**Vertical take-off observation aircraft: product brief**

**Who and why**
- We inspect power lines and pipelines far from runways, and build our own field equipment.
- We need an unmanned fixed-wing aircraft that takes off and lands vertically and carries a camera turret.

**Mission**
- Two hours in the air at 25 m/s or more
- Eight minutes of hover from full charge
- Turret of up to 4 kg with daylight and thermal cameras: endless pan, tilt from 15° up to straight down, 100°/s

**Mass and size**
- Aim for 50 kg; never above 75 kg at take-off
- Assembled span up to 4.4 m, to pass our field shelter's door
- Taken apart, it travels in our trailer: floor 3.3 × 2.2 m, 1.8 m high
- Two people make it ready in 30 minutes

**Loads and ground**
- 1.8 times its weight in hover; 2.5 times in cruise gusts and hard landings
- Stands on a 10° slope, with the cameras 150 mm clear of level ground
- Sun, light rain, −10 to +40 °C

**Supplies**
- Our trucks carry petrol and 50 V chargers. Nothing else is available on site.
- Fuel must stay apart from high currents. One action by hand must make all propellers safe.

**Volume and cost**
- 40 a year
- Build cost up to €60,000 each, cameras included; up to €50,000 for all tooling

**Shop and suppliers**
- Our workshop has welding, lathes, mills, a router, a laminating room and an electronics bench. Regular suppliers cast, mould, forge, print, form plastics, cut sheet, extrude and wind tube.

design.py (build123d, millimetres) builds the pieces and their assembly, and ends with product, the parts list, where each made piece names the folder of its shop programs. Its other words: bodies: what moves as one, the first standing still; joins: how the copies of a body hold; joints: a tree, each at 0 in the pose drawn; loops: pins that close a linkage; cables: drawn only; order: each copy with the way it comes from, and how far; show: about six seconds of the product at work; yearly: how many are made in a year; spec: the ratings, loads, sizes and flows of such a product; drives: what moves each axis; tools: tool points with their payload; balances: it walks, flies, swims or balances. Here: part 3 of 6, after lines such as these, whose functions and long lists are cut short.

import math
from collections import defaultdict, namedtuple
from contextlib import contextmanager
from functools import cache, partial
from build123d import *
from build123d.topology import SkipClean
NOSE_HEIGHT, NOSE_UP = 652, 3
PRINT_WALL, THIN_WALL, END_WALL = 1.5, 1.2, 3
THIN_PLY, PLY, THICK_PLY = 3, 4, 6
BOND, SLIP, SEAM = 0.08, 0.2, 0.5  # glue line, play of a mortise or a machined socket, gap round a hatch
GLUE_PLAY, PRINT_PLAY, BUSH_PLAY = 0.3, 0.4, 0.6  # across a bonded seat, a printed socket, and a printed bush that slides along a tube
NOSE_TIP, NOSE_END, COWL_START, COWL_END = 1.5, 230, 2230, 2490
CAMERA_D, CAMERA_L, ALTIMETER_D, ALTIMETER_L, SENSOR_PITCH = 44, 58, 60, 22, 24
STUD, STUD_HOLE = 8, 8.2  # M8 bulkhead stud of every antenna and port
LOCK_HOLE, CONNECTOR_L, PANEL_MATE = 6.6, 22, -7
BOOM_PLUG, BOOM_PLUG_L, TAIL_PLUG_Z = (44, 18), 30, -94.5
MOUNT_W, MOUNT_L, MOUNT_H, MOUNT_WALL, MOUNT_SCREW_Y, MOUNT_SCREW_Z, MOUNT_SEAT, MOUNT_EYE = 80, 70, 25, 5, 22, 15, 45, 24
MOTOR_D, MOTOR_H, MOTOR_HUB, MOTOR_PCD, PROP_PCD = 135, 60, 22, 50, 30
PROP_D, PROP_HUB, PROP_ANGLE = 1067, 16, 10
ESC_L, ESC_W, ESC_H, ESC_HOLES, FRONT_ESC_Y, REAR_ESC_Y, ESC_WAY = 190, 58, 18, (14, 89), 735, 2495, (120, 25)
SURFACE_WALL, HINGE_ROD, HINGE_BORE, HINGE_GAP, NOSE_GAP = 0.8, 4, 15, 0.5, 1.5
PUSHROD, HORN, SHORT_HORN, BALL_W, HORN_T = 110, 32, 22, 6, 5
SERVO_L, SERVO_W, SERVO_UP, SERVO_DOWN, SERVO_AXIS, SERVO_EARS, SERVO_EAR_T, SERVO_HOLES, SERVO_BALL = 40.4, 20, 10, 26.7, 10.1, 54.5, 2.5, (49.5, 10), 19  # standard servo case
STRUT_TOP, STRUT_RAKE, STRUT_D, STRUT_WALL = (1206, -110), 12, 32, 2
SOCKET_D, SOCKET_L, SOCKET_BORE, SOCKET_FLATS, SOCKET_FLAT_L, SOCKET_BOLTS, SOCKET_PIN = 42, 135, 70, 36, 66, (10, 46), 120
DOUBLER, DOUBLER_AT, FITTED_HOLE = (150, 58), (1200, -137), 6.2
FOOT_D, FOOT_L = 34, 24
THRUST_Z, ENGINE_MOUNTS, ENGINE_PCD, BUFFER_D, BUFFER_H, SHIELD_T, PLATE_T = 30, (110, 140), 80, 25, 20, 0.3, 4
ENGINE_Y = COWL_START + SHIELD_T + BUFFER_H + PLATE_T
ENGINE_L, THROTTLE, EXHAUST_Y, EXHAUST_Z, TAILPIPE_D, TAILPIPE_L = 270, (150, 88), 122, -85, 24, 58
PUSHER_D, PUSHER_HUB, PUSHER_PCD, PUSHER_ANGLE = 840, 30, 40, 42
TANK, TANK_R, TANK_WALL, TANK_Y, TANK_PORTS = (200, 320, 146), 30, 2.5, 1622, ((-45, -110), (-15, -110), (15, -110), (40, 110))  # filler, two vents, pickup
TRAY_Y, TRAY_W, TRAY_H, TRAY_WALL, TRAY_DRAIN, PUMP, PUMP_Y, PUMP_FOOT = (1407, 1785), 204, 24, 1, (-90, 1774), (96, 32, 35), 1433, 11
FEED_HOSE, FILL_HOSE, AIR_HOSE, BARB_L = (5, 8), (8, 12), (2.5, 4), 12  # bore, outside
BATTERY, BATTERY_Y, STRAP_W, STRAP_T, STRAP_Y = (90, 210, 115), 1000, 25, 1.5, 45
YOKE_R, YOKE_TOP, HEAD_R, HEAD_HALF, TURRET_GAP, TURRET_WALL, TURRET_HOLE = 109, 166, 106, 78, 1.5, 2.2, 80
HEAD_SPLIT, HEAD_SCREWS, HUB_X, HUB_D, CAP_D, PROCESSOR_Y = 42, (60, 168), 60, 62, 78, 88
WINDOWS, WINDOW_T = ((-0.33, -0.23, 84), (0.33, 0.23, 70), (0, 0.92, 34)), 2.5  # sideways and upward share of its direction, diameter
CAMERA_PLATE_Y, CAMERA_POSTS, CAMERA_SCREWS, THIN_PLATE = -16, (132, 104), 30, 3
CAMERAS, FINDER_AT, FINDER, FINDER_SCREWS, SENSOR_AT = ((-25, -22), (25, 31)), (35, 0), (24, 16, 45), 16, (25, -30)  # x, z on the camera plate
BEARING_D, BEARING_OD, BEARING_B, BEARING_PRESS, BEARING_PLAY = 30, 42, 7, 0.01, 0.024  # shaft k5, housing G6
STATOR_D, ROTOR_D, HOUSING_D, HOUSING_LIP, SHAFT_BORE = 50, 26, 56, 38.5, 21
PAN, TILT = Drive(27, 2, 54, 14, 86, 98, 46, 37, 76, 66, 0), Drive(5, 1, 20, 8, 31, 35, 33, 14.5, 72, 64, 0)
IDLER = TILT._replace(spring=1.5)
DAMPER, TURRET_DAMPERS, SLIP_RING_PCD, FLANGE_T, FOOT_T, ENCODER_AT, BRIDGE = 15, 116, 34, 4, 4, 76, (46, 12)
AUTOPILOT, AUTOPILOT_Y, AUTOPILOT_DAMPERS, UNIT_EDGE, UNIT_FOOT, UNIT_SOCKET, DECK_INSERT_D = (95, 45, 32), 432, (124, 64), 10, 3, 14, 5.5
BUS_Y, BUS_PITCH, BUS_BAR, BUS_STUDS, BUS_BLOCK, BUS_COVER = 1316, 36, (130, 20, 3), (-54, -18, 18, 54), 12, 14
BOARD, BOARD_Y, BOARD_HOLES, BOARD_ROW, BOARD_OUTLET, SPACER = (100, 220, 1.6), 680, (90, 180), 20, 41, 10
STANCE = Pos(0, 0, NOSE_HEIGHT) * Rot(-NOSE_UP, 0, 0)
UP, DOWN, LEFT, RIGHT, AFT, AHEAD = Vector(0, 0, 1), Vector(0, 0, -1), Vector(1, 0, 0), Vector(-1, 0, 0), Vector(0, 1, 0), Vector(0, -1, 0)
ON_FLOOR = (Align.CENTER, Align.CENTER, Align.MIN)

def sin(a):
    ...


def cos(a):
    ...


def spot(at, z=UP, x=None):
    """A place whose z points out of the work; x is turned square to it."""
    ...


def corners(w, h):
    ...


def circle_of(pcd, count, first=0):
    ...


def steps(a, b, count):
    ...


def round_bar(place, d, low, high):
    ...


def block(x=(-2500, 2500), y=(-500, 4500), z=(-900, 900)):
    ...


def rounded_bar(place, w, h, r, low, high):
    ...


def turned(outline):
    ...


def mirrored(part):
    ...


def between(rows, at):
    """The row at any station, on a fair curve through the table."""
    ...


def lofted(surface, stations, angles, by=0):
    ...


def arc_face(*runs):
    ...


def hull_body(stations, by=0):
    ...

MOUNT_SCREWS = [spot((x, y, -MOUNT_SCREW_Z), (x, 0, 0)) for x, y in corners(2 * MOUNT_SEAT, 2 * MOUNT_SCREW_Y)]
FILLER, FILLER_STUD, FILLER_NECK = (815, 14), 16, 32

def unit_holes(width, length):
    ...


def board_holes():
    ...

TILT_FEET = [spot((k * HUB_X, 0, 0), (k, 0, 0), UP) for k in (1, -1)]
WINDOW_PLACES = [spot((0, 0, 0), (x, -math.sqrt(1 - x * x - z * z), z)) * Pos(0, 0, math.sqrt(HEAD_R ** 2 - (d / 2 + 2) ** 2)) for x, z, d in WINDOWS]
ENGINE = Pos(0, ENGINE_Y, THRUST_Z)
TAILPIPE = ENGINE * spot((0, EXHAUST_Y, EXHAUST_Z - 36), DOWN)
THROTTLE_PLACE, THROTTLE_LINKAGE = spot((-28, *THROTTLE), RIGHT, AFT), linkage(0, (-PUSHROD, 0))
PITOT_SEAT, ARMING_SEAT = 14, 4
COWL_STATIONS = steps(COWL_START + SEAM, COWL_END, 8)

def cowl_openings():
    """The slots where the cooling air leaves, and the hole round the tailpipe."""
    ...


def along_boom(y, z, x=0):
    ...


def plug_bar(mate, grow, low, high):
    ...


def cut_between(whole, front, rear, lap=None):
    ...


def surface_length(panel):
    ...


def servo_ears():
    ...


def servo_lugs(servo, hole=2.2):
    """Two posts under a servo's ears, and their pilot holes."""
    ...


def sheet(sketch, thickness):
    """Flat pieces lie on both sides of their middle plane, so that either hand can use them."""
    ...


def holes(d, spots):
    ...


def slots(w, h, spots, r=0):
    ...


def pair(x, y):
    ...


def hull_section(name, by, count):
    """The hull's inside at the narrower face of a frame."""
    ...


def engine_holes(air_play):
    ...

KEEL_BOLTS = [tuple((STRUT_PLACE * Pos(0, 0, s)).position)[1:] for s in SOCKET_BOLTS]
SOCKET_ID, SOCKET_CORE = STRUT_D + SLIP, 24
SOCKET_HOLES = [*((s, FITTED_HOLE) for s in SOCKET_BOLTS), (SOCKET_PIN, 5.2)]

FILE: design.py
SOCKET_OUTLINE = [(SOCKET_CORE / 2, 0), (SOCKET_D / 2 - 1, 0), (SOCKET_D / 2, 1), (SOCKET_D / 2, SOCKET_L - 2), (SOCKET_D / 2 - 2, SOCKET_L), (SOCKET_ID / 2 + 0.5, SOCKET_L), (SOCKET_ID / 2, SOCKET_L - 0.5), (SOCKET_ID / 2, SOCKET_L - SOCKET_BORE), (SOCKET_CORE / 2, SOCKET_L - SOCKET_BORE)]


def make_strut_socket():
    with BuildPart() as socket:
        add(turned(SOCKET_OUTLINE))
        add([block(sorted((k * SOCKET_FLATS / 2, k * SOCKET_D)), (-30, 30), (-1, SOCKET_FLAT_L)) for k in (-1, 1)], mode=Mode.SUBTRACT)  # between the keel webs
        add([round_bar(spot((0, 0, s), LEFT), d, -SOCKET_D, SOCKET_D) for s, d in SOCKET_HOLES], mode=Mode.SUBTRACT)
    return socket.part


MOUNT_TURN = Rot(180, 0, 90)  # the channel lies along the boom, with its back to the motor


def make_motor_mount():  # takes the lift motor's 4 x M5 on a 50 circle
    with BuildPart() as mount:
        with BuildSketch(Plane.YZ):
            Rectangle(MOUNT_W, MOUNT_H, align=(Align.CENTER, Align.MIN))
            with Locations((0, MOUNT_WALL)):
                Rectangle(MOUNT_W - 2 * MOUNT_WALL, MOUNT_H, align=(Align.CENTER, Align.MIN), mode=Mode.SUBTRACT)
        extrude(amount=MOUNT_L / 2, both=True)
        Hole(MOUNT_EYE / 2, MOUNT_WALL)
        with Locations(*circle_of(MOTOR_PCD, 4, 45)):
            Hole(2.75, MOUNT_WALL)
        with Locations(*(MOUNT_TURN.inverse() * at for at in MOUNT_SCREWS)):
            Hole(2.5, MOUNT_SEAT - MOUNT_W / 2 + MOUNT_WALL)
    return mount.part


def plate(w, h, r, thickness, *cuts):
    with BuildSketch() as blank:
        RectangleRounded(w, h, r)
        add(list(cuts), mode=Mode.SUBTRACT)
    return sheet(blank, thickness)


def make_keel_doubler():
    """Bonded inside a keel web: it takes the bolts of the strut's socket, which would crush the plywood."""
    return plate(*DOUBLER, 8, THIN_PLATE, holes(FITTED_HOLE, [(y - DOUBLER_AT[0], z - DOUBLER_AT[1]) for y, z in KEEL_BOLTS]), holes(26, pair(48, 0)))


def make_engine_plate():
    return plate(*(v + 26 for v in ENGINE_MOUNTS), 13, PLATE_T, holes(6.6, [*corners(*ENGINE_MOUNTS), *circle_of(ENGINE_PCD, 4, 45)]), holes(50, [(0, 0)]), holes(30, [(0, -60), (0, 60)]))


def make_heat_shield():  # covers the whole firewall
    with BuildSketch() as shield:
        add(hull_section("Firewall", SEAM, 14))
        add(engine_holes(GLUE_PLAY), mode=Mode.SUBTRACT)
    return sheet(shield, SHIELD_T)


def bridge_outline(play=0):
    with BuildSketch() as bridge:
        Circle(BRIDGE[0] / 2 + play)
        SlotCenterToCenter(PAN.flange_pcd, BRIDGE[1] + 2 * play)
    return bridge.sketch


def bridge_screws():
    return pair(PAN.flange_pcd / 2, 0)


def make_slip_ring_bridge():
    """It stays on the turret, and clocks it in the turret plate."""
    with BuildSketch() as bridge:
        add(bridge_outline())
        add([holes(24, [(0, 0)]), holes(3, circle_of(SLIP_RING_PCD, 3)), holes(3.4, bridge_screws())], mode=Mode.SUBTRACT)
    return sheet(bridge, THIN_PLATE)


def make_turret_plate():
    size = TURRET_DAMPERS + 20
    return plate(size, size, 10, THIN_PLATE, holes(4.5, [*corners(TURRET_DAMPERS, TURRET_DAMPERS), *circle_of(PAN.flange_pcd, 4, 45)]), bridge_outline(SEAM), holes(72, circle_of(size + 28, 4)))


def camera_screws():
    return [*((u + x, v + z) for u, v in CAMERAS for x, z in corners(CAMERA_SCREWS, CAMERA_SCREWS)), *((FINDER_AT[0] + x, FINDER_AT[1]) for x, _ in pair(FINDER_SCREWS / 2, 0))]


def make_camera_plate():
    w, h = (v + 12 for v in CAMERA_POSTS)
    return plate(w, h, 6, THIN_PLATE, slots(60, 84, pair(w / 2 + 8, 0), 6), holes(3, corners(*CAMERA_POSTS)), holes(3.4, camera_screws()), holes(16, CAMERAS), holes(7, [FINDER_AT]), holes(34, [(-25, 28)]))


def make_autopilot_plate():
    return plate(*(v + 18 for v in AUTOPILOT_DAMPERS), 9, THIN_PLATE, holes(4.5, [*corners(*AUTOPILOT_DAMPERS), *unit_holes(*AUTOPILOT[:2])]), slots(56, 56, [(0, 0)], 10), slots(40, 40, pair(AUTOPILOT_DAMPERS[0] / 2 + 6, 0), 10))


def make_bus_bar():
    return plate(*BUS_BAR[:2], 3, BUS_BAR[2], holes(6.6, [(x, 0) for x in BUS_STUDS]))


def clamp_plate(d, pcd, hole):
    with BuildSketch() as disc:
        Circle(d / 2)
        add([holes(hole, circle_of(pcd, 4, 45)), holes(10.2, [(0, 0)])], mode=Mode.SUBTRACT)
    return sheet(disc, THIN_PLATE)


def make_rotor_plate():
    return clamp_plate(46, PROP_PCD, 4.5)


def make_pusher_plate():
    return clamp_plate(58, PUSHER_PCD, 5.5)


BUS_SIZE, BUS_SCREWS = (BUS_BAR[0] + 6, BUS_PITCH + BUS_BAR[1] + 6), pair(BUS_PITCH, 0)


def make_bus_block():
    with BuildPart() as base:
        add(rounded_bar(Pos(), *BUS_SIZE, 5, 0, BUS_BLOCK))
        add([rounded_bar(Pos(x, 0), 22, BUS_SIZE[1] - 5, 4, 0, BUS_BLOCK - END_WALL) for x in (-BUS_PITCH, 0, BUS_PITCH)], mode=Mode.SUBTRACT)
        with BuildSketch(Plane.XY.offset(BUS_BLOCK)):  # a wall between the bars, which carries the cover
            Rectangle(BUS_SIZE[0], 2)
            with Locations(*BUS_SCREWS):
                Circle(4)
        extrude(amount=BUS_COVER)
        with Locations(*((x, k * BUS_PITCH / 2, BUS_BLOCK) for x in BUS_STUDS for k in (-1, 1))):
            Hole(3.5, 10)
        with Locations(*((x, y, BUS_BLOCK + BUS_COVER) for x, y in BUS_SCREWS)):
            Hole(1.1, 11)
    return base.part


def make_bus_cover():
    """It reaches over the lugs' barrels, and its skirt is notched for their leads."""
    width, length = BUS_SIZE[0] + 4, BUS_PITCH + 58
    with BuildPart() as cover:
        add(rounded_bar(Pos(), width, length, 5, -BUS_COVER - 6, PRINT_WALL))
        add(rounded_bar(Pos(), width - 2 * THIN_WALL, length - 2 * THIN_WALL, 4, -BUS_COVER - 7, 0), mode=Mode.SUBTRACT)
        add([*(block((x - 8, x + 8), (-length, length), (-BUS_COVER - 7, -1)) for x in BUS_STUDS), *(round_bar(Pos(x, y), 3.2, -1, 3) for x, y in BUS_SCREWS)], mode=Mode.SUBTRACT)
    return cover.part


def make_power_board():
    with BuildPart() as board:
        with BuildSketch():
            Rectangle(*BOARD[:2])
            add(holes(3.2, board_holes()), mode=Mode.SUBTRACT)
        extrude(amount=BOARD[2])
    return board.part


def tank_body(wall=0):
    with BuildPart() as body:
        Box(*(v - 2 * wall for v in TANK))
        fillet(body.edges(), TANK_R - wall)
    return body.part


def make_fuel_tank():  # 8 litres
    with BuildPart() as tank:
        add(tank_body())
        add(tank_body(TANK_WALL), mode=Mode.SUBTRACT)
        with Locations(*((x, y, TANK[2] / 2) for x, y in TANK_PORTS)):
            Hole(7, TANK_WALL + 1)
    return tank.part


def barb(bore, base=0):
    """A barbed nipple for a hose of that bore, standing on z = base."""
    r = bore / 2
    return turned([(0, base), (r, base), (r, base + 3), (r + 0.4, base + 3), (r, base + 7), (r + 0.4, base + 7), (r - 0.2, base + BARB_L), (0, base + BARB_L)])


def pump_screws():
    return [(x, PUMP_Y + y) for x, y in unit_holes(*PUMP[:2])]


def make_drip_tray():
    """It lies under tank, pump and all their hose ends, and drains overboard."""
    middle, length, drain = Pos(0, sum(TRAY_Y) / 2), TRAY_Y[1] - TRAY_Y[0], spot((*TRAY_DRAIN, 0), DOWN)
    with BuildPart() as tray:
        add(rounded_bar(middle, TRAY_W, length, 6, 0, TRAY_H))
        add(rounded_bar(middle, TRAY_W - 2 * TRAY_WALL, length - 2 * TRAY_WALL, 5, TRAY_WALL, TRAY_H + 1), mode=Mode.SUBTRACT)
        add([block((x - 20, x + 20), (TANK_Y - TANK[1] / 2 - 3, TANK_Y - TANK[1] / 2 - 1), (0, TRAY_H + 6)) for x in (-40, 40)])  # stop the tank
        add([*(round_bar(Pos(x, y), 11, 0, PUMP_FOOT) for x, y in pump_screws()), round_bar(drain, 8, 0, PLY + 2), drain * barb(FEED_HOSE[0], PLY + 2)])
        add([*(round_bar(Pos(x, y), 5, PUMP_FOOT - 9, PUMP_FOOT) for x, y in pump_screws()), round_bar(drain, 3, -2, 30)], mode=Mode.SUBTRACT)
    return tray.part


# ======================================================================== turret
def ball(r, half):
    """A sphere about the x axis with its sides cut flat."""
    rim = math.sqrt(r * r - half * half)
    with BuildPart() as body:
        with BuildSketch():
            add(arc_face([(half, rim), (0, r), (-half, rim)], [(-half, 0)], [(half, 0)]))
        revolve(axis=Axis.X)
    return body.part


def bullet(wall=0):
    r = YOKE_R - wall
    with BuildPart() as body:
        with BuildSketch(Plane.XZ):
            add(arc_face([(0, -r), (r * cos(45), -r * sin(45)), (r, 0)], [(r, YOKE_TOP - wall)], [(0, YOKE_TOP - wall)]))
        revolve(axis=Axis.Z)
    return Rot(0, 0, 90) * body.part


def arch(wall=0):
    """The room that the head swings in."""
    half = HEAD_HALF + TURRET_GAP + wall
    with BuildPart() as room:
        with BuildSketch(Plane.XZ):
            add(arc_face([(half, 0), (0, half), (-half, 0)], [(-half, -150)], [(half, -150)]))
        extrude(amount=150, both=True)
        add(ball(HEAD_R + TURRET_GAP + wall, half))
    return room.part


def tilt_screws(foot):
    return [foot * Pos(x, y, TILT.top + 2) for x, y in circle_of(TILT.flange_pcd, 4, 45)]


def yoke_screws():
    return [spot((x, y, YOKE_TOP - 10), DOWN) for x, y in circle_of(PAN.foot_pcd, 4, 45)]


def make_yoke():
    seat = TILT.top - FLANGE_T
    with BuildPart() as room:
        add(bullet(TURRET_WALL))
        add([arch(TURRET_WALL), block(z=(-200, -20)), round_bar(Pos(), HOUSING_D, 0, 200), *(round_bar(foot, CAP_D + 5, 0, 60) for foot in TILT_FEET)], mode=Mode.SUBTRACT)
    with BuildPart() as yoke:
        add(bullet())
        add(round_bar(Pos(0, 0, YOKE_TOP), SHAFT_BORE - PRINT_PLAY, 0, 3))
        add([arch(), room.part], mode=Mode.SUBTRACT)
        for foot in TILT_FEET:
            add([round_bar(foot, HOUSING_D + PRINT_PLAY, 0, 60), round_bar(foot, CAP_D + SEAM, seat, 60), round_bar(foot * spot((0, 0, TILT.top + 5), LEFT), 9, 30, 50)], mode=Mode.SUBTRACT)
            add([round_bar(at, 2.2, -20, 0) for at in tilt_screws(foot)], mode=Mode.SUBTRACT)
        add([round_bar(at, d, low, 70) for at in yoke_screws() for d, low in ((4.5, -11), (8, 0))], mode=Mode.SUBTRACT)
        add([round_bar(Pos(0, 0, YOKE_TOP), 15, -14, 4), round_bar(spot((0, 0, YOKE_TOP - 9), LEFT), 10, -32, 32)], mode=Mode.SUBTRACT)
    return yoke.part

def make_yoke_cap():
    foot = TILT_FEET[0]
    with BuildPart() as room:
        add(bullet(TURRET_WALL))
        add([round_bar(at, 9.6, -3, 20) for at in tilt_screws(foot)], mode=Mode.SUBTRACT)
    with BuildPart() as cap:
        add(bullet())
        add(round_bar(foot, CAP_D, TILT.top, 60), mode=Mode.INTERSECT)
        add(room.part, mode=Mode.SUBTRACT)
        add([round_bar(at, d, low, 20) for at in tilt_screws(foot) for d, low in ((3.2, -3), (6.2, 0))], mode=Mode.SUBTRACT)
    return cap.part


def head_screws():
    return [spot((x, HEAD_SPLIT + 4, z), AFT) for x, z in corners(*HEAD_SCREWS)]


def post_screws():
    return [spot((x, CAMERA_PLATE_Y - 36, z), AHEAD) for x, z in corners(*CAMERA_POSTS)]


def purge_screws():
    """They close the holes that the head is flushed with dry gas through."""
    return [spot((0, 0, 0), (x, -6, HEAD_R)) * Pos(0, 0, HEAD_R - 3) for x in (-25, 25)]


@cache
def head():
    with BuildPart() as room:
        add(ball(HEAD_R - TURRET_WALL, HEAD_HALF - TURRET_WALL))
        add([round_bar(at, d + 8, -WINDOW_T - 3, 20) for at, (_, _, d) in zip(WINDOW_PLACES, WINDOWS)], mode=Mode.SUBTRACT)
        add([round_bar(foot, d, low, 30) for foot in TILT_FEET for d, low in ((HUB_D + 2 * TURRET_WALL, -1.5), (24, -10))], mode=Mode.SUBTRACT)
        add([*(round_bar(at, 11, -36, 30) for at in post_screws()), *(block((x - 2.5, x + 2.5), (PROCESSOR_Y, 200)) for x in (-20, 20)), *(round_bar(at, 9, -9, 9) for at in purge_screws())], mode=Mode.SUBTRACT)
        add([block((x - 5, x + 5), (HEAD_SPLIT - 12, 100), sorted((z - math.copysign(5, z), 2 * z))) for x, z in corners(*HEAD_SCREWS)], mode=Mode.SUBTRACT)
    with BuildPart() as shell:
        add(ball(HEAD_R, HEAD_HALF))
        add(room.part, mode=Mode.SUBTRACT)
        for at, (_, _, d) in zip(WINDOW_PLACES, WINDOWS):
            add([round_bar(at, d + 10, 0, 20), round_bar(at, d + PRINT_PLAY, -WINDOW_T, 1), round_bar(at, d - 6, -WINDOW_T - 4, 0)], mode=Mode.SUBTRACT)
        for foot in TILT_FEET:
            add([round_bar(foot, HUB_D, 1, 30), round_bar(foot, TILT.foot + PRINT_PLAY, 0, 2), round_bar(foot, 7, -11, 1), *(round_bar(foot * Pos(x, y), 2.2, -11, 1) for x, y in circle_of(TILT.foot_pcd, 3))], mode=Mode.SUBTRACT)
        add([round_bar(at, d, low, 40) for at in post_screws() for d, low in ((3.4, -37), (6.2, 0))], mode=Mode.SUBTRACT)
        add([round_bar(at, d, low, 30) for at in head_screws() for d, low in ((2.2, -17), (3.2, -4), (6.2, 0))], mode=Mode.SUBTRACT)
        add([round_bar(at, d, low, 9) for at in purge_screws() for d, low in ((2.2, -10), (6.2, 0))], mode=Mode.SUBTRACT)
    return shell.part


def make_head_shell():
    return cut_between(head(), -200, HEAD_SPLIT)


def make_head_cover():
    return cut_between(head(), HEAD_SPLIT, 200)


def housing_bore(drive):
    """From the flange down: stator seat, room for the windings, bearing seat, lip."""
    seat_top = drive.bearing + drive.rows * BEARING_B
    return [(STATOR_D / 2 + 0.53, drive.top), (STATOR_D / 2 + 0.03, drive.top - 0.5), (STATOR_D / 2 + 0.03, drive.stator), (STATOR_D / 2 - 1.2, drive.stator), (STATOR_D / 2 - 1.2, seat_top + 1), (BEARING_OD / 2 + 0.5, seat_top + 1),
            ((BEARING_OD + BEARING_PLAY) / 2, seat_top + 0.5), ((BEARING_OD + BEARING_PLAY) / 2, drive.bearing - drive.spring), (HOUSING_LIP / 2, drive.bearing - drive.spring), (HOUSING_LIP / 2, drive.bearing - 3)]


def housing_outside(drive):
    low, under = drive.bearing - 3, drive.top - flange_t(drive)
    return [(HOUSING_D / 2 - 0.5, low), (HOUSING_D / 2, low + 0.5), (HOUSING_D / 2, under), (drive.flange / 2, under), (drive.flange / 2, drive.top)]


def flange_t(drive):
    return 2 * FLANGE_T if drive is PAN else FLANGE_T


PAN_LEAD, PAN_LEAD_D = spot((0, 0, PAN.top - 12), AFT), 7


def housing(drive, screw):
    with BuildPart() as body:
        add(turned(housing_outside(drive) + housing_bore(drive)))
        with Locations(*((x, y, drive.top) for x, y in circle_of(drive.flange_pcd, 4, 45))):
            Hole(screw / 2, flange_t(drive))
        if drive is PAN:
            add([round_bar(PAN_LEAD, PAN_LEAD_D, 0, HOUSING_D), *(round_bar(Pos(x, y, drive.top), 3, -flange_t(drive), 0) for x, y in bridge_screws())], mode=Mode.SUBTRACT)
    return body.part


def make_pan_housing():
    return housing(PAN, 4)


def make_tilt_housing():
    return housing(TILT, 3.2)


def make_idler_housing():
    """Its bearing's outer ring slides against a wave washer, and takes up what the printed yoke and head stray."""
    return housing(IDLER, 3.2)


def clip_height(drive):
    return drive.bearing + drive.rows * BEARING_B


def shaft_outside(drive):
    """From the foot up, without the circlip's groove."""
    foot = [(drive.foot / 2, 0), (drive.foot / 2, 2 * FOOT_T), (TILT.foot / 2, 2 * FOOT_T)] if drive is PAN else [(drive.foot / 2 - 0.5, 0), (drive.foot / 2, 0.5)]
    return [*foot, (TILT.foot / 2, drive.bearing), ((BEARING_D + BEARING_PRESS) / 2, drive.bearing), ((BEARING_D + BEARING_PRESS) / 2, drive.stator - 2.5), (BEARING_D / 2 - 0.5, drive.stator - 2),
            (ROTOR_D / 2 - 0.02, drive.stator - 2), (ROTOR_D / 2 - 0.02, drive.shaft - 0.5), (ROTOR_D / 2 - 0.52, drive.shaft)]


def shaft(drive, floor, screw, count, first):
    with BuildPart() as body:
        add(turned([(0, 0), *shaft_outside(drive), (0, drive.shaft)]))
        with BuildSketch(Plane.XY.offset(clip_height(drive))):  # groove for a DIN 471 circlip
            Circle(BEARING_D)
            Circle(EXTERNAL_CIRCLIP_GROOVE / 2, mode=Mode.SUBTRACT)
        extrude(amount=EXTERNAL_CIRCLIP_T + 0.1, mode=Mode.SUBTRACT)
        add([round_bar(Pos(), SHAFT_BORE, floor, drive.shaft), round_bar(Pos(), 7, 0, drive.shaft)], mode=Mode.SUBTRACT)
        add([round_bar(Pos(x, y), screw, 0, floor or 2 * FOOT_T) for x, y in circle_of(drive.foot_pcd, count, first)], mode=Mode.SUBTRACT)
    return body.part


def make_pan_shaft():
    return shaft(PAN, 0, 4, 4, 45)


def make_tilt_shaft():
    return shaft(TILT, FOOT_T, 3.2, 3, 0)


# ======================================================================== standard parts
HEADS = {"ISO4762": {3: (5.5, 3, 2.5), 4: (7, 4, 3), 5: (8.5, 5, 4), 6: (10, 6, 5)}, "ISO7380": {3: (5.7, 1.65, 2), 4: (7.6, 2.2, 2.5), 6: (10.5, 3.3, 4)}, "TAPPING": {2.9: (5.5, 2.4, 2), 3.5: (6.6, 2.9, 2.5), 4.2: (8, 3.5, 3)}}  # diameter, height, key
NUTS = {"ISO4035 M8": (13, 4), "ISO4035 M16": (24, 8), "ISO10511 M4": (7, 5), "ISO7040 M5": (8, 6.2), "ISO7040 M6": (10, 7)}  # across flats, height
WASHERS = {4: (4.3, 9, 0.8), 5: (5.3, 10, 1), 6: (6.4, 12, 1.6)}  # bore, outside, thickness
WASHER, WEDGE_T, RUBBER_T, GASKET_T, SQUEEZE = WASHERS[6], 1.8, 2, 1, 0.25


def ring(inside, outside, low, high):
    return turned([(inside / 2, low), (outside / 2, low), (outside / 2, high), (inside / 2, high)])


def hexagon(flats, low, high):
    with BuildPart() as bar:
        with BuildSketch(Plane.XY.offset(low)):
            RegularPolygon(flats / 2, 6, major_radius=False)
        extrude(amount=high - low)
    return bar.part


def make_standard(name):
    kind, size = name.split()
    d, length = (*map(float, size.strip("M").split("x")), 0)[:2]
    with BuildPart() as part:
        if kind in HEADS:
            across, high, key = HEADS[kind][d]
            crown = [(across / 2, high - 0.3), (across / 2 - 0.3, high)] if kind == "ISO4762" else [(across / 2, 0.2 * high), (0.43 * across, 0.6 * high), (0.3 * across, high)]
            tip_ = [(0.3, -length), (d / 2, 0.8 * d - length)] if kind == "TAPPING" else [(d / 2, -length)]
            add(turned([(0, -length), *tip_, (d / 2, 0), (across / 2, 0), *crown, (0, high)]))
            add(hexagon(key, 0.4 * high, high), mode=Mode.SUBTRACT)
        elif name in NUTS:
            flats, high = NUTS[name]
            add(hexagon(flats, 0, high))
            add(turned([(d / 2, 0), (flats / 2, 0), (0.6 * flats, 0.1 * flats), (0.6 * flats, high - 0.1 * flats), (flats / 2, high), (d / 2, high)]), mode=Mode.INTERSECT)
        elif kind == "INSERT":
            add(ring(d, d + 1, -length, 0))
        elif kind == "ISO7089":
            add(ring(*WASHERS[d][:2], 0, WASHERS[d][2]))
        else:
            add(turned([(0, 0), (d / 2 - 0.4, 0), (d / 2, 1), (d / 2, length - 1), (d / 2 - 0.4, length), (0, length)]))
    return part.part


def make_wedge_washer(d, outside):
    return ring(d + 0.4, outside, 0, WEDGE_T)


def make_rubber_washer():
    return ring(STUD - 0.2, 2 * STUD, -SQUEEZE, RUBBER_T - SQUEEZE)


def make_screw_sleeve(bore, outside, length):
    return ring(bore, outside, -length, 0)


def make_filler_gasket():
    return ring(FILLER_STUD + 1, FILLER_NECK + 20, -SQUEEZE / 2, GASKET_T - SQUEEZE / 2)


WAVE_WASHER = (37.6, 41.6, 0.4)  # bore, outside, sheet


def make_wave_washer():
    wave = (IDLER.spring - WAVE_WASHER[2]) / 2
    rim = lambda d: Edge.make_spline([(d / 2 * cos(a), d / 2 * sin(a), wave + wave * cos(3 * a)) for a in range(0, 360, 10)], periodic=True)
    with BuildPart() as washer:
        extrude(Face.make_surface_from_curves(*map(rim, WAVE_WASHER[:2])), amount=WAVE_WASHER[2], dir=UP)
    return washer.part


DECK_INSERT_T = 0.8


def make_deck_insert():
    return turned([(2, -PLY), (DECK_INSERT_D / 2, -PLY), (DECK_INSERT_D / 2, 0), (4.5, 0), (4.5, DECK_INSERT_T), (2, DECK_INSERT_T)])


RIVET_NUT_HEAD_T, RIVET_NUT_THREAD = 0.8, (-4.5, -8.2)


def make_rivet_nut():  # drawn before its collar is set
    first, last = RIVET_NUT_THREAD
    return turned([(1.5, last), (2.1, last), (2.5, last + 0.4), (2.5, 0), (4, 0), (4, RIVET_NUT_HEAD_T), (1.85, RIVET_NUT_HEAD_T), (1.85, first), (1.5, first)])


def make_socket(way):
    """The fixed half of a connector that mates as a wing is pushed home; it is bonded into a cable way."""
    r = (way - GLUE_PLAY) / 2
    return turned([(0, -CONNECTOR_L), (r, -CONNECTOR_L), (r, 0), (r - 2, 0), (r - 2.5, -1), (r - 2.5, -10), (0, -10)])


def make_plug(way):
    r = (way - GLUE_PLAY) / 2
    return turned([(0, -10), (r - 4, -10), (r - 3, -8.5), (r - 3, 0.3), (r, 0.3), (r, CONNECTOR_L), (0, CONNECTOR_L)])


def make_boom_socket():
    with BuildPart() as socket:
        add(plug_bar(Pos(), 0, -BOOM_PLUG_L, 0))
        add(plug_bar(Pos(), -1.5, -15, 0), mode=Mode.SUBTRACT)
    return socket.part


def make_boom_plug():  # its nose floats in its shell
    with BuildPart() as plug:
        add(plug_bar(Pos(), -2, -14, 1))
        chamfer(plug.faces().sort_by(Axis.Z)[0].edges(), 2)
        add(plug_bar(Pos(), 0, 0.3, BOOM_PLUG_L))
    return plug.part


def make_cowl_liner():
    """Shields the nylon from cylinders, silencer and tailpipe."""
    with BuildPart() as liner:
        add(hull_body(COWL_STATIONS, -PRINT_WALL - BOND))
        add(hull_body(COWL_STATIONS, -PRINT_WALL - 1), mode=Mode.SUBTRACT)
        add(block(y=(ENGINE_Y + 30, COWL_END - 2)), mode=Mode.INTERSECT)
        add(cowl_openings(), mode=Mode.SUBTRACT)
    return liner.part


def make_lock_screw(length):
    with BuildPart() as screw:
        add(turned([(0, -length), (3, -length), (3, 0), (19, 0), (19, 2), (16, 4), (0, 5)]))
        add(block((-1.2, 1.2), (-11, 11), (2.5, 6)), mode=Mode.SUBTRACT)
    return screw.part


BUFFER_STUD, DAMPER_THREAD = 18, 5


def make_buffer():
    return turned([(0, -BUFFER_STUD), (3, -BUFFER_STUD), (3, 0), (BUFFER_D / 2, 0), (BUFFER_D / 2, BUFFER_H), (3, BUFFER_H), (3, BUFFER_H + BUFFER_STUD), (0, BUFFER_H + BUFFER_STUD)])


def make_damper():
    return turned([(2, 0), (DAMPER / 2, 0), (DAMPER / 2, DAMPER), (2, DAMPER), (2, DAMPER - DAMPER_THREAD), (0, DAMPER - DAMPER_THREAD), (0, DAMPER_THREAD), (2, DAMPER_THREAD)])


def make_grommet(hole, wall, bore, squeeze=SQUEEZE):
    """Its flange lies on z = 0; a tapered lip holds it behind the wall."""
    r, seat = hole / 2, hole / 2 + squeeze
    return turned([(bore / 2, 2), (r + 2, 2), (r + 2.5, 0), (seat, 0), (seat, -wall), (r + 0.8, -wall), (r - 0.5, -wall - 2), (bore / 2, -wall - 2)])


def make_lead_grommet():
    seat = PAN_LEAD_D / 2 + 0.25
    return turned([(2.25, 1), (seat, 1), (seat, -3.5), (seat - 0.75, -4.5), (2.25, -4.5)])


def make_spacer():
    with BuildPart() as spacer:
        add(hexagon(5.5, 0, SPACER))
        Hole(1.5)
    return spacer.part


def make_foot():
    r, plug = FOOT_D / 2, STRUT_D / 2 - STRUT_WALL + 0.4
    with BuildPart() as foot:
        with BuildSketch(Plane.XZ):
            add(arc_face([(r, 0), (r * cos(45), r * sin(45)), (0, r)], [(0, -FOOT_L - 22)], [(plug - 1, -FOOT_L - 22)], [(plug, -FOOT_L - 19)], [(plug, -FOOT_L)], [(r, -FOOT_L)]))
        revolve(axis=Axis.Z)
    return foot.part


def make_strap(width, height, r):
    """A webbing loop round a load of that size and the deck under it."""
    with BuildPart() as strap:
        with BuildSketch(Plane.XZ):
            with Locations((0, -PLY - STRAP_T)):
                Rectangle(width + 2 * STRAP_T, height + PLY + 2 * STRAP_T, align=(Align.CENTER, Align.MIN))
            fillet(vertices().group_by(Axis.Y)[-1], r + STRAP_T)
            with BuildSketch(Plane.XZ, mode=Mode.PRIVATE) as load:
                with Locations((0, -PLY)):
                    Rectangle(width, height + PLY, align=(Align.CENTER, Align.MIN))
                fillet(load.vertices().group_by(Axis.Y)[-1], r)
            add(load.sketch_local, mode=Mode.SUBTRACT)
        extrude(amount=STRAP_W / 2, both=True)
        add(rounded_bar(Pos(0, 0, height + 1), 40, STRAP_W + 6, 3, 0, 7))
    return strap.part


# ======================================================================== lift motors, propellers, engine and servos
MOTOR_TUBE, MOTOR_BEARING, MOTOR_BEARINGS, MOTOR_STACK, MOTOR_BORE = 38, (15, 32, 9), (2, 39), (20, 42), 124


def make_motor_base():
    shaft_d, bore, width = MOTOR_BEARING
    top = MOTOR_BEARINGS[1] + width
    with BuildPart() as base:
        add(turned([(bore / 2, 0), (44, 0), (44, 6), (32, 8), (MOTOR_TUBE / 2, 8), (MOTOR_TUBE / 2, top), (bore / 2, top), (bore / 2, MOTOR_BEARINGS[1]), (bore / 2 - 2, MOTOR_BEARINGS[1]),
                    (bore / 2 - 2, MOTOR_BEARINGS[0] + width), (bore / 2, MOTOR_BEARINGS[0] + width)]))
        add([round_bar(Pos(x, y), 5, 0, 8) for x, y in circle_of(MOTOR_PCD, 4, 45)], mode=Mode.SUBTRACT)
    return base.part


def make_motor_stator():
    low, high = MOTOR_STACK
    with BuildPart() as stator:
        add(turned([(MOTOR_TUBE / 2, low + 5), (40, low + 5), (43, low - 5), (57, low - 5), (MOTOR_BORE / 2 - 0.8, low), (MOTOR_BORE / 2 - 0.8, high), (57, high + 5), (43, high + 5), (40, high - 5), (MOTOR_TUBE / 2, high - 5)]))
        add([Rot(0, 0, a) * block((44, 70), (-1, 1)) for a in range(5, 360, 15)], mode=Mode.SUBTRACT)
    return stator.part


def make_motor_bearing():
    return ring(*MOTOR_BEARING[:2], 0, MOTOR_BEARING[2])


def make_motor_bell():
    r = MOTOR_D / 2
    with BuildPart() as bell:
        add(turned([(MOTOR_BEARING[0] / 2, MOTOR_H - 6), (MOTOR_BORE / 2, MOTOR_H - 6), (MOTOR_BORE / 2, 8), (r - 1, 8), (r, 9), (r, MOTOR_H - 3), (r - 3, MOTOR_H), (MOTOR_BEARING[0] / 2, MOTOR_H)]))
        with BuildSketch(Plane.XY.offset(MOTOR_H)):
            with PolarLocations(44, 6):
                SlotOverall(32, 18, rotation=90)
        extrude(amount=-6, mode=Mode.SUBTRACT)
    return bell.part


def make_motor_shaft():
    r, top = MOTOR_BEARING[0] / 2 - 0.02, MOTOR_H + MOTOR_HUB
    with BuildPart() as hub:
        add(turned([(0, 0.5), (r + 2, 0.5), (r + 2, MOTOR_BEARINGS[0] - 0.1), (r, MOTOR_BEARINGS[0] - 0.1), (r, MOTOR_BEARINGS[1] + MOTOR_BEARING[2] + 0.1), (r + 2, MOTOR_BEARINGS[1] + MOTOR_BEARING[2] + 0.1), (r + 2, MOTOR_H - 6), (r, MOTOR_H - 6),
                    (r, MOTOR_H), (26, MOTOR_H), (26, MOTOR_H + 3), (22, MOTOR_H + 5), (22, top), (5, top), (5, top + PROP_HUB + 2), (0, top + PROP_HUB + 2)]))
        add([round_bar(Pos(x, y), 4, top - 12, top) for x, y in circle_of(PROP_PCD, 4, 45)], mode=Mode.SUBTRACT)
    return hub.part


LIFT_BLADE = ((18, 36, 13, 0), (55, 38, 11, 12), (110, 66, 9, 22), (175, 86, 8, 18), (260, 82, 6.5, 13), (360, 66, 5, 10), (450, 48, 3.5, 8), (505, 32, 2.6, 7), (PROP_D / 2, 12, 1.6, 6))  # radius, chord, thickness, pitch angle
PUSHER_BLADE = ((20, 44, 26, 0), (60, 44, 22, 20), (120, 56, 14, 24), (200, 66, 10, 16), (290, 60, 7, 11), (360, 46, 5, 9), (402, 30, 3.5, 8), (PUSHER_D / 2, 14, 2.2, 7.5))


def propeller(rows, hub_d, hub, pcd, hole):
    """Two blades that thrust along z when they turn about it."""
    def point(r, a):
        chord, thick, pitch = between(rows, r)
        u, v = chord * (cos(a) / 2 - 0.1 * min(r / 150, 1)), thick * sin(a) * (0.48 + 0.12 * cos(a))
        return Vector(r, u * cos(pitch) - v * sin(pitch), u * sin(pitch) + v * cos(pitch))
    blade = lofted(point, steps(rows[0][0], rows[-1][0], 13), steps(90, 450, 10)[:-1])
    with BuildPart() as prop:
        Cylinder(hub_d / 2, hub)
        add([blade, blade.rotate(Axis.Z, 180)])
        add([round_bar(Pos(x, y), d, -hub, hub) for x, y, d in ((0, 0, 10.1), *((*at, hole) for at in circle_of(pcd, 4, 45)))], mode=Mode.SUBTRACT)
    return prop.part


@cache
def make_ccw_propeller():
    return propeller(LIFT_BLADE, 56, PROP_HUB, PROP_PCD, 4.3)


def make_cw_propeller():
    return mirrored(make_ccw_propeller())


def make_pusher_propeller():
    return propeller(PUSHER_BLADE, 66, PUSHER_HUB, PUSHER_PCD, 5.3)


ESC_TAB = 3


def make_speed_controller():
    with BuildPart() as esc:
        add([rounded_bar(Pos(), 42, ESC_L, 4, 0, ESC_TAB), rounded_bar(Pos(), ESC_W, ESC_L - 26, 4, 0, ESC_H)])
        add([block(y=(y - 2.5, y + 2.5), z=(ESC_H - 8, ESC_H)) for y in steps(-63, 63, 14)], mode=Mode.SUBTRACT)
        add([round_bar(Pos(x, y), 3.8, 0, ESC_TAB) for x, y in corners(*(2 * v for v in ESC_HOLES))], mode=Mode.SUBTRACT)
    return esc.part


CRANK_D, CRANK_ENDS, CYLINDER_Y = 20, (14, 240), (102, 120)
FUEL_INLET = spot((0, THROTTLE[0] - 20, THROTTLE[1] + 26), AHEAD)


def make_engine():
    """Generator, crankcase, two finned cylinders in their baffles, carburettor, silencer and the throttle servo's bracket, about the crank's axis."""
    axis, servo, outlet = along_boom(0, 0), THROTTLE_PLACE * THROTTLE_LINKAGE.servo, ENGINE.inverse() * TAILPIPE
    fins = [point for x in range(58, 138, 8) for point in ((24, x), (38, x), (38, x + 3), (24, x + 3))]
    posts, pilots = servo_lugs(servo, 3)
    with BuildPart() as engine:
        add(axis * turned([(0, 0), (48, 0), (48, 10), (55, 12), (55, 50), (34, 54), (42, 64), (42, 160), (26, 185), (23, CRANK_ENDS[1]), (0, CRANK_ENDS[1])]))
        for k, y in zip((1, -1), CYLINDER_Y):
            add(spot((0, y, 0), (k, 0, 0)) * turned([(0, 20), (27, 20), (27, 54), *fins, (24, 140), (9, 140), (9, 152), (0, 152)]))
            add(round_bar(Pos(k * 71, y + 8, 0), 23, EXHAUST_Z, 0))
            add((spot((0, y, 0), (k, 0, 0)) * ring(75, 78, 56, 140)).cut(block(z=(-22, 22))))
        add([round_bar(spot((0, EXHAUST_Y, EXHAUST_Z), LEFT), 60, -92, 92), round_bar(outlet, TAILPIPE_D + 8, -20, 0), FUEL_INLET * barb(FEED_HOSE[0], -1)])
        add([round_bar(Pos(0, THROTTLE[0], 0), 32, 30, THROTTLE[1] + 18), round_bar(Pos(0, THROTTLE[0], 0), 40, THROTTLE[1] + 18, THROTTLE[1] + 34)])
        add([*posts, *(servo * block(span, (8, 13), (-10, 0)) for span in ((-39, -31), (11, 19))), servo * block((-39, 19), (10.5, 14), (-10, 0)), servo * block((-20, 5), (11, 42), (-10, -2))])
        add([round_bar(axis, CRANK_D + 0.1, CRANK_ENDS[0], 300), round_bar(THROTTLE_PLACE, 6.1, -34, 0), round_bar(outlet, TAILPIPE_D, -14, 0), *pilots], mode=Mode.SUBTRACT)
        add([round_bar(axis * Pos(x, y), 6, 0, 10) for x, y in circle_of(ENGINE_PCD, 4, 45)], mode=Mode.SUBTRACT)
    return engine.part


def make_tailpipe():
    with BuildPart() as pipe:
        add([round_bar(Pos(), TAILPIPE_D, -10, TAILPIPE_L), round_bar(Pos(), TAILPIPE_D + 4, 0, 2), hexagon(27, TAILPIPE_L - 6, TAILPIPE_L)])
        add(round_bar(Pos(), TAILPIPE_D - 3, -10, TAILPIPE_L), mode=Mode.SUBTRACT)
    return pipe.part


def make_crankshaft():
    with BuildPart() as crank:
        add(turned([(0, CRANK_ENDS[0] + 0.1), (CRANK_D / 2, CRANK_ENDS[0] + 0.1), (CRANK_D / 2, CRANK_ENDS[1] + 0.1), (22, CRANK_ENDS[1] + 0.1), (28, ENGINE_L - 16), (28, ENGINE_L), (5, ENGINE_L), (5, ENGINE_L + PUSHER_HUB + 2), (0, ENGINE_L + PUSHER_HUB + 2)]))
        add([round_bar(Pos(x, y), 5, ENGINE_L - 14, ENGINE_L) for x, y in circle_of(PUSHER_PCD, 4, 45)], mode=Mode.SUBTRACT)
    return crank.part


ARM_T = 3


def lever(top, shaft_d, low, reach=HORN):
    """An arm along y with an M3 eye, on its shaft."""
    with BuildPart() as arm:
        with BuildSketch(Plane.XY.offset(top)):
            Polygon((4, 0), (3.5, reach), (-3.5, reach), (-4, 0), align=None)
            add([holes(10, [(0, 0)]), holes(7.4, [(0, reach)])])
            add(holes(3, [(0, reach)]), mode=Mode.SUBTRACT)
        extrude(amount=-ARM_T)
        add(round_bar(Pos(), shaft_d, low, top))
    return arm.part


def make_throttle_lever():
    return lever(-BALL_W / 2, 6, -33.9)


def make_servo_output(reach=HORN):
    return lever(SERVO_BALL - BALL_W / 2, 5.9, SERVO_UP - 5.9, reach)


def make_servo_case():
    middle = Pos(SERVO_AXIS - SERVO_L / 2, 0)
    with BuildPart() as case:
        add([rounded_bar(middle, SERVO_L, SERVO_W, 1, -SERVO_DOWN, SERVO_UP), rounded_bar(middle, SERVO_EARS, SERVO_W, 1.6, 0, SERVO_EAR_T), round_bar(Pos(), 13, 0, SERVO_UP + 1.6)])
        add([round_bar(Pos(), 6, SERVO_UP - 6, SERVO_UP + 2), *(round_bar(Pos(x, y), 3.4, 0, SERVO_EAR_T) for x, y in servo_ears())], mode=Mode.SUBTRACT)
    return case.part


BALL_D, BALL_STUD = 6.4, 5


def make_hinge_rod(panel):
    with BuildPart() as rod:
        Cylinder(HINGE_ROD / 2, surface_length(panel) + 2 * HINGE_BORE)
    return rod.part


def make_pushrod():
    with BuildPart() as rod:
        add(spot((0, 0, 0), LEFT) * turned([(0, 3), (2, 3), (2, 20), (1.5, 20), (1.5, PUSHROD - 20), (2, PUSHROD - 20), (2, PUSHROD - 3), (0, PUSHROD - 3)]))
        for x in (0, PUSHROD):
            add(round_bar(Pos(x, 0), 10, -2.2, 2.2))
            add(Pos(x, 0) * ball(BALL_D / 2 + 0.03, 2.6).rotate(Axis.Y, 90), mode=Mode.SUBTRACT)
    return rod.part


def make_link_ball():
    with BuildPart() as stud:
        add(ball(BALL_D / 2, 2.4).rotate(Axis.Y, 90))
        add([round_bar(Pos(), 4, -BALL_W / 2, 0), round_bar(Pos(), 3, -BALL_W / 2 - BALL_STUD, 0)])
    return stud.part


# ======================================================================== turret drives and optics
GAP_D, AIR_GAP, END_TURNS = 35, 0.6, 4


def eased(r, low, high, way):
    """A seat from low to high, its ends broken toward way."""
    return [(r + 0.3 * way, low), (r, low + 0.3), (r, high - 0.3), (r + 0.3 * way, high)]


def make_bearing_outer():
    return turned([(18.3, 0.4), (19.4, 0.4), (19.4, 0), *eased(BEARING_OD / 2, 0, BEARING_B, -1), (19.4, BEARING_B), (19.4, BEARING_B - 0.4), (18.3, BEARING_B - 0.4), (18.3, 5), (19.05, 4), (19.05, 3), (18.3, 2)])


def make_bearing_inner():
    return turned([*eased(BEARING_D / 2, 0, BEARING_B, 1)[::-1], (17.7, 0), (17.7, 2), (18.2, 2), (19, 3), (19, 4), (18.2, 5), (17.7, 5), (17.7, BEARING_B)])


EXTERNAL_CIRCLIP_T = 1.5  # ring thickness
EXTERNAL_CIRCLIP_LUG = 5  # height of the lugs, across the ring
EXTERNAL_CIRCLIP_B = 3.5  # ring's width opposite the gap
EXTERNAL_CIRCLIP_HOLE = 2  # plier holes
EXTERNAL_CIRCLIP_WIDE = 4  # width of a lug, along the ring
EXTERNAL_CIRCLIP_GROOVE = 28.6  # groove diameter
EXTERNAL_CIRCLIP_GAP = 4.2  # gap between the lugs, fitted


def make_external_circlip_ring():
    inner = EXTERNAL_CIRCLIP_GROOVE / 2  # it sits on the groove's floor
    across = EXTERNAL_CIRCLIP_GAP / 2 + EXTERNAL_CIRCLIP_WIDE / 2  # from the middle to a plier hole
    with BuildPart() as ring:
        with BuildSketch() as flat:
            with Locations((0, 0.2 * EXTERNAL_CIRCLIP_B)):
                Circle(inner + 0.8 * EXTERNAL_CIRCLIP_B)  # off centre: the ring thins towards its lugs
            with Locations((-across, -0.6 * inner), (across, -0.6 * inner)):
                Rectangle(EXTERNAL_CIRCLIP_WIDE, inner + EXTERNAL_CIRCLIP_LUG, align=(Align.CENTER, Align.MAX))
            Circle(inner + EXTERNAL_CIRCLIP_LUG, mode=Mode.INTERSECT)
            Circle(inner, mode=Mode.SUBTRACT)
            Rectangle(EXTERNAL_CIRCLIP_GAP, inner + 2 * EXTERNAL_CIRCLIP_LUG, align=(Align.CENTER, Align.MAX), mode=Mode.SUBTRACT)
            fillet(flat.vertices(), 0.15 * EXTERNAL_CIRCLIP_B)
            down = math.sqrt((inner + EXTERNAL_CIRCLIP_LUG - EXTERNAL_CIRCLIP_HOLE) ** 2 - across**2)
            with Locations((-across, -down), (across, -down)):
                Circle(EXTERNAL_CIRCLIP_HOLE / 2, mode=Mode.SUBTRACT)  # for the pliers
        extrude(amount=EXTERNAL_CIRCLIP_T)
    return ring.part


def make_stator(stack):
    inside, outside = GAP_D / 2 + 1.3, STATOR_D / 2 - 1.6
    turns = lambda z, way: [(inside, z), (inside, z + way * (END_TURNS - 1)), (inside + 1, z + way * END_TURNS), (outside - 1, z + way * END_TURNS), (outside, z + way * (END_TURNS - 1)), (outside, z)]
    return turned([(GAP_D / 2, 0), *turns(0, -1), *eased(STATOR_D / 2, 0, stack, -1), *turns(stack, 1)[::-1], (GAP_D / 2, stack)])


def make_rotor(stack):
    with BuildPart() as rotor:
        add(turned([*eased(ROTOR_D / 2, -2, stack + 2, 1), (GAP_D / 2 - AIR_GAP, stack + 2), (GAP_D / 2 - AIR_GAP, -2)]))
        add([Rot(0, 0, a) * block((15, 20), (-0.25, 0.25)) for a in range(9, 360, 18)], mode=Mode.SUBTRACT)
    return rotor.part


def make_encoder_ring():
    return turned([*eased(ROTOR_D / 2, -2, 6, 1), (19, 6), (19, -2)])


def make_encoder_reader():
    with BuildPart() as reader:
        add(turned([*eased(STATOR_D / 2, 0, 6, -1), (19.5, 6), (19.5, 0)]))
        add(block((-5, 5), (0, 30)), mode=Mode.SUBTRACT)
    return reader.part


SLIP_RING_H, COLLAR = 30, PAN.top + THIN_PLATE - PAN.shaft


def make_slip_ring_case():
    with BuildPart() as case:
        add(turned([(4.05, 0), (22, 0), (22, THIN_PLATE), (11, THIN_PLATE), (11, SLIP_RING_H), (0, SLIP_RING_H), (0, SLIP_RING_H - 4), (4.05, SLIP_RING_H - 4)]))
        add([round_bar(Pos(x, y), 3.4, 0, THIN_PLATE) for x, y in circle_of(SLIP_RING_PCD, 3)], mode=Mode.SUBTRACT)
    return case.part


def make_slip_ring_rotor():
    r = SHAFT_BORE / 2 - 0.03
    return turned([(0, -COLLAR - 8), (r, -COLLAR - 8), (r, -COLLAR + 2), (4, -COLLAR + 2), (4, SLIP_RING_H - 4.1), (0, SLIP_RING_H - 4.1)])


def make_window(d):
    return round_bar(Pos(), d, -WINDOW_T, 0)


def tapped_body(body, d, depth, spots):
    with BuildPart() as unit:
        add(body)
        add([round_bar(Pos(x, y), d, 0, depth) for x, y in spots], mode=Mode.SUBTRACT)
    return unit.part


def make_turret_camera(lens):
    return tapped_body([rounded_bar(Pos(), 44, 42, 4, 0, 26), turned([(0, 26), (lens / 2 - 3, 26), (lens / 2, 40), (lens / 2, 56), (lens / 2 - 3, 56), (lens / 2 - 4, 53), (0, 54)])], 3, 6, corners(CAMERA_SCREWS, CAMERA_SCREWS))


def make_rangefinder():
    """It stands beside the daylight camera, parallel to it, and looks through the same window."""
    width, height, length = FINDER
    return tapped_body([rounded_bar(Pos(), width, height, 3, 0, length), *(round_bar(Pos(x, y), 10, length, length + 5) for x, y in pair(6, 0))], 3, 6, pair(FINDER_SCREWS / 2, 0))


def make_desiccant():
    return turned([(0, -22), (13, -22), (13, -2), (18, -2), (18, 0), (0, 0)])


def make_video_processor():
    return rounded_bar(Pos(), 70, 60, 4, 0, 22)


def make_inertial_sensor():
    return rounded_bar(Pos(), 30, 24, 2, 0, 9)


# ======================================================================== electrics and fittings
def make_unit(width, length, height, fins=0, tapped_feet=False):
    """A boxed unit with cooling fins and a socket in each end; it is screwed down from above unless its feet are tapped."""
    bores = ((4, 0, 8),) if tapped_feet else ((4.5, 0, UNIT_FOOT), (9, UNIT_FOOT, height))
    with BuildPart() as unit:
        add(rounded_bar(Pos(), width, length, 4, 0, height))
        if fins:
            add([block((x - 3, x + 3), (8 - length / 2, length / 2 - 8), (height - 7, height)) for x in steps(14 - width / 2, width / 2 - 14, fins - 1)], mode=Mode.SUBTRACT)
        add([round_bar(spot((0, k * length / 2, min(height / 2, UNIT_SOCKET)), (0, k, 0)), 14, 0, 5) for k in (-1, 1)])
        add([round_bar(Pos(x, y), *bore) for x, y in unit_holes(width, length) for bore in bores], mode=Mode.SUBTRACT)
    return unit.part


PUMP_PORTS = pair(16, 0)  # outlet, inlet


def make_fuel_pump():
    with BuildPart() as pump:
        add([make_unit(*PUMP), *(Pos(x, y) * barb(FEED_HOSE[0], PUMP[2]) for x, y in PUMP_PORTS)])
    return pump.part


def make_battery():
    with BuildPart() as pack:
        Box(*BATTERY, align=ON_FLOOR)
        fillet(pack.edges().filter_by(Axis.Y), 4)
        add(block((-14, 14), (BATTERY[1] / 2, BATTERY[1] / 2 + 12), (BATTERY[2] - 30, BATTERY[2] - 14)))
    return pack.part


def make_ring_lug():
    with BuildPart() as lug:
        add(ring(WASHER[0], 14, 0, WASHER[2]))
        add([block((-4, 4), (5, 14), (0, WASHER[2])), round_bar(spot((0, 12, 4.5), AFT), 9, 0, 14)])
    return lug.part


SENSOR_SCREWS = pair(SENSOR_PITCH / 2, 0)


def make_nose_camera():
    r = CAMERA_D / 2
    return tapped_body(turned([(0, 0), (r, 0), (r, CAMERA_L - 3), (r - 3, CAMERA_L), (r - 6, CAMERA_L), (r - 7, CAMERA_L - 3), (0, CAMERA_L - 1)]), 3, 7, SENSOR_SCREWS)


def puck(d, height, edge):
    with BuildPart() as body:
        Cylinder(d / 2, height, align=ON_FLOOR)
        fillet(body.edges().sort_by(Axis.Z)[-1], edge)
    return body.part


def make_altimeter():
    return tapped_body(puck(ALTIMETER_D, ALTIMETER_L, 3), 3, 7, SENSOR_SCREWS)


def make_gnss_antenna():
    return tapped_body(puck(52, 24, 3), 3, 7, SENSOR_SCREWS)


STUD_L = 10


def fitting(*shapes, stud=STUD, length=STUD_L, hose=None, open_to=0):
    """Anything that stands on the skin by a threaded stud; a hose goes on a barb at the stud's end."""
    with BuildPart() as part:
        add([*shapes, round_bar(Pos(), stud, -length, 0)])
        if hose:
            add(spot((0, 0, 0), DOWN) * barb(hose[0], length))
            add(round_bar(Pos(), 0.6 * hose[0], -length - BARB_L, open_to), mode=Mode.SUBTRACT)
    return part.part


def make_rod_antenna(length, bend=14):
    rod = turned([(0, -3), (5.5, -3), (6.5, 5), (6.5, 0.3 * length), (5, length - 14), (3.5, length - 12), (0, length - 12)])
    return fitting(round_bar(Pos(), 15, 0, 14), Pos(0, 0, 12) * Rot(0, bend, 0) * rod)


def make_blade_antenna():
    with BuildPart() as blade:
        for z, chord, thick, y in ((5, 34, 13, 0), (30, 18, 7, 3)):
            with BuildSketch(Plane.XY.offset(z)):
                with Locations((0, y)):
                    SlotOverall(chord, thick, rotation=90)
        loft()
    return fitting(rounded_bar(Pos(), 20, 104, 8, 0, 5), blade.part)


def make_arming_plug():
    return fitting(turned([(0, 0), (8, 0), (8, 3), (5, 4), (5, 18), (8, 20), (8, 29), (0, 30)]))


def make_kill_switch():
    return fitting(round_bar(Pos(), 16, 0, 8), Pos(0, 0, 6) * Rot(-12, 0, 0) * turned([(0, 0), (3, 0), (5, 30), (3, 33), (0, 33)]), length=12)


def make_breather():
    return fitting(turned([(0, 0), (8, 0), (8, 6), (19, 8), (19, 17), (16, 20), (0, 20)]))


def make_static_port():
    with BuildPart() as port:
        add([rounded_bar(Pos(), 40, 40, 3, 0, 1.2), round_bar(Pos(), 14, 0, 3)])
        Hole(2.5)
    return fitting(port.part, hose=AIR_HOSE)


def make_side_sensor():
    return fitting(rounded_bar(Pos(), 40, 40, 3, 0, 1.2), turned([(0, 0), (9, 0), (9, 4), (8, 8), (0, 9)]))


VENT_STUD, UNION_STUD = 14, 14


def make_fuel_vent():
    return fitting(turned([(0, 0), (13, 0), (13, 2), (6, 4), (5, 15), (0, 15)]), round_bar(spot((0, 0, 11), AFT), 7, 0, 34).cut(round_bar(spot((0, 0, 11), AFT), 3, 4, 34)), length=VENT_STUD, hose=FEED_HOSE, open_to=8)


def make_drain():
    return fitting(turned([(2, 0), (7, 0), (7, 2), (4, 3), (4, 9), (2, 9)]), hose=FEED_HOSE)


def make_fuel_union():
    return fitting(hexagon(13, 0, 4), barb(FEED_HOSE[0], 4), length=UNION_STUD, hose=FEED_HOSE, open_to=4 + BARB_L)


def make_filler():
    with BuildPart() as cap:
        add(turned([(0, 0), (32, 0), (32, 2), (29, 4), (25, 4), (25, 2), (22, 2), (22, 4), (0, 5)]))
        add([round_bar(Pos(x, y), 13, 2, 6) for x, y in circle_of(25, 3, 90)], mode=Mode.SUBTRACT)
    return fitting(cap.part, stud=FILLER_STUD, length=16, hose=FILL_HOSE)


def make_nav_light():
    return fitting(turned([(0, 0), (14, 0), (14, 5), (11, 9), (6, 11.5), (0, 12)]), stud=STUD - BOND, length=5)


TANK_NUT, ELBOW = 9, spot((0, -7, 16), AHEAD)


def make_tank_fitting(hose, dip=0):
    """Its nut draws a cone into its rubber neck, which swells behind the tank's wall; the pickup has a dip tube with a filter."""
    low = -TANK_WALL - 4
    end = [(0, -dip), (5, -dip), (5, 14 - dip), (3, 14 - dip), (3, low)] if dip else [(0, low)]
    with BuildPart() as gland:
        add([turned([*end, (6.5, low), (8.2, -TANK_WALL), (7.6, -TANK_WALL), (7.6, 0), (10, 0), (10, 3), (0, 3)]), hexagon(14, 3, TANK_NUT), block((-6, 6), (-7, 6), (TANK_NUT, 22)), ELBOW * barb(hose[0])])
        add([round_bar(Pos(), hose[0] - 2, -max(dip, -low), 20), round_bar(ELBOW, hose[0] - 2.5, -7, BARB_L)], mode=Mode.SUBTRACT)
    return gland.part


PITOT_D, PITOT_L, PITOT_COVER, TAG = 8, 108, 46, (38, 170, 2)

def make_pitot():
    return fitting(turned([(0, 0), (9, 0), (9, 8), (6.5, 16), (6.5, PITOT_COVER - 6), (PITOT_D / 2, PITOT_COVER - 2), (PITOT_D / 2, PITOT_L - 4), (1, PITOT_L), (0, PITOT_L)]), length=PITOT_SEAT + 6, hose=AIR_HOSE, open_to=PITOT_L)


def make_pitot_cover():
    grip = PITOT_D / 2 - 0.15
    return turned([(grip, PITOT_COVER), (7, PITOT_COVER), (7, PITOT_L - 4), (9, PITOT_L - 2), (9, PITOT_L + 8), (0, PITOT_L + 9), (0, PITOT_L + 1), (grip, PITOT_L + 1)])


def make_tag():
    """It hangs by a loop from the underside of the cover, at its origin."""
    width, length, thick = TAG
    with BuildPart() as tag:
        with BuildSketch(Plane.XZ):
            Polygon((2, 0), (-2, 0), (-2, -22), (-width / 2, -42), (-width / 2, -22 - length), (width / 2, -22 - length), (width / 2, -42), (2, -22), align=None)
            add(holes(6, [(0, -38)]), mode=Mode.SUBTRACT)
        extrude(amount=thick / 2, both=True)
    return tag.part


# ======================================================================== where each copy lies, what holds it, and the order of assembly
AIRFRAME, YOKE, CAMERA_HEAD = "airframe", "turret yoke", "turret head"
SIDES = ((1, "left"), (-1, "right"))
PLACES, BODIES = defaultdict(list), defaultdict(list, {AIRFRAME: []})
JOINS, JOINTS, LOOPS, DRIVES, STEPS = [], [], [], [], [[]]
HERE = Location()


def on_floor(point):
    return [round(v, 3) for v in (STANCE * Pos(point)).position]


def heading(way):
    return [round(v, 6) for v in Vector(way).normalized().rotate(Axis.X, -NOSE_UP)]


def moves(*legs):
    return [[round(v, 3) for v in leg.rotate(Axis.X, -NOSE_UP)] for leg in legs]


def z_of(place):
    return Plane(place).z_dir


def fit(name, place=HERE, body=AIRFRAME):
    PLACES[name].append(STANCE * place)
    BODIES[body].append(f"{name}-{len(PLACES[name])}")
    return BODIES[body][-1]


def step(names, way, travel, **how):
    STEPS[-1].append({"put": list(names), **(how or ({"from": heading(way), "travel": travel} if STEPS[-1] else {}))})
    return list(names)


def join(kind, copy, *others):
    JOINS.extend([copy, other, kind] for other in others)


def put(name, place=HERE, way=None, travel=40, body=AIRFRAME, **joins):
    """One copy goes in, along its own z unless a way is given."""
    copy, = step([fit(name, place, body)], way or z_of(place), travel)
    for kind, others in joins.items():
        join(kind, copy, *([others] if isinstance(others, str) else others))
    return copy


def put_all(name, places, travel=20, body=AIRFRAME, **joins):
    """Screws, nuts and the like; those that come from one side share a step."""
    ways = defaultdict(list)
    for place in places:
        ways[tuple(heading(z_of(place)))].append(place)
    names = [copy for same in ways.values() for copy in step([fit(name, at, body) for at in same], z_of(same[0]), travel)]
    for kind, other in joins.items():
        join(kind, other, *names)
    return names


@contextmanager
def group(name, way, travel):
    STEPS.append([])
    yield
    STEPS[0].append({"group": name, "steps": STEPS.pop()})
    step(["@" + name], way, travel)


def hinge(name, on, moves, place, travel=None, by=None, rating=None):
    JOINTS.append({"name": name, "type": "hinge", "on": on, "moves": moves, "at": on_floor(place.position), "axis": heading(z_of(place)), **({"range": list(travel)} if travel else {})})
    if by:
        DRIVES.append({"joint": name, "by": by, **dict(zip(("rated", "peak", "speed"), rating)), "brake": False})
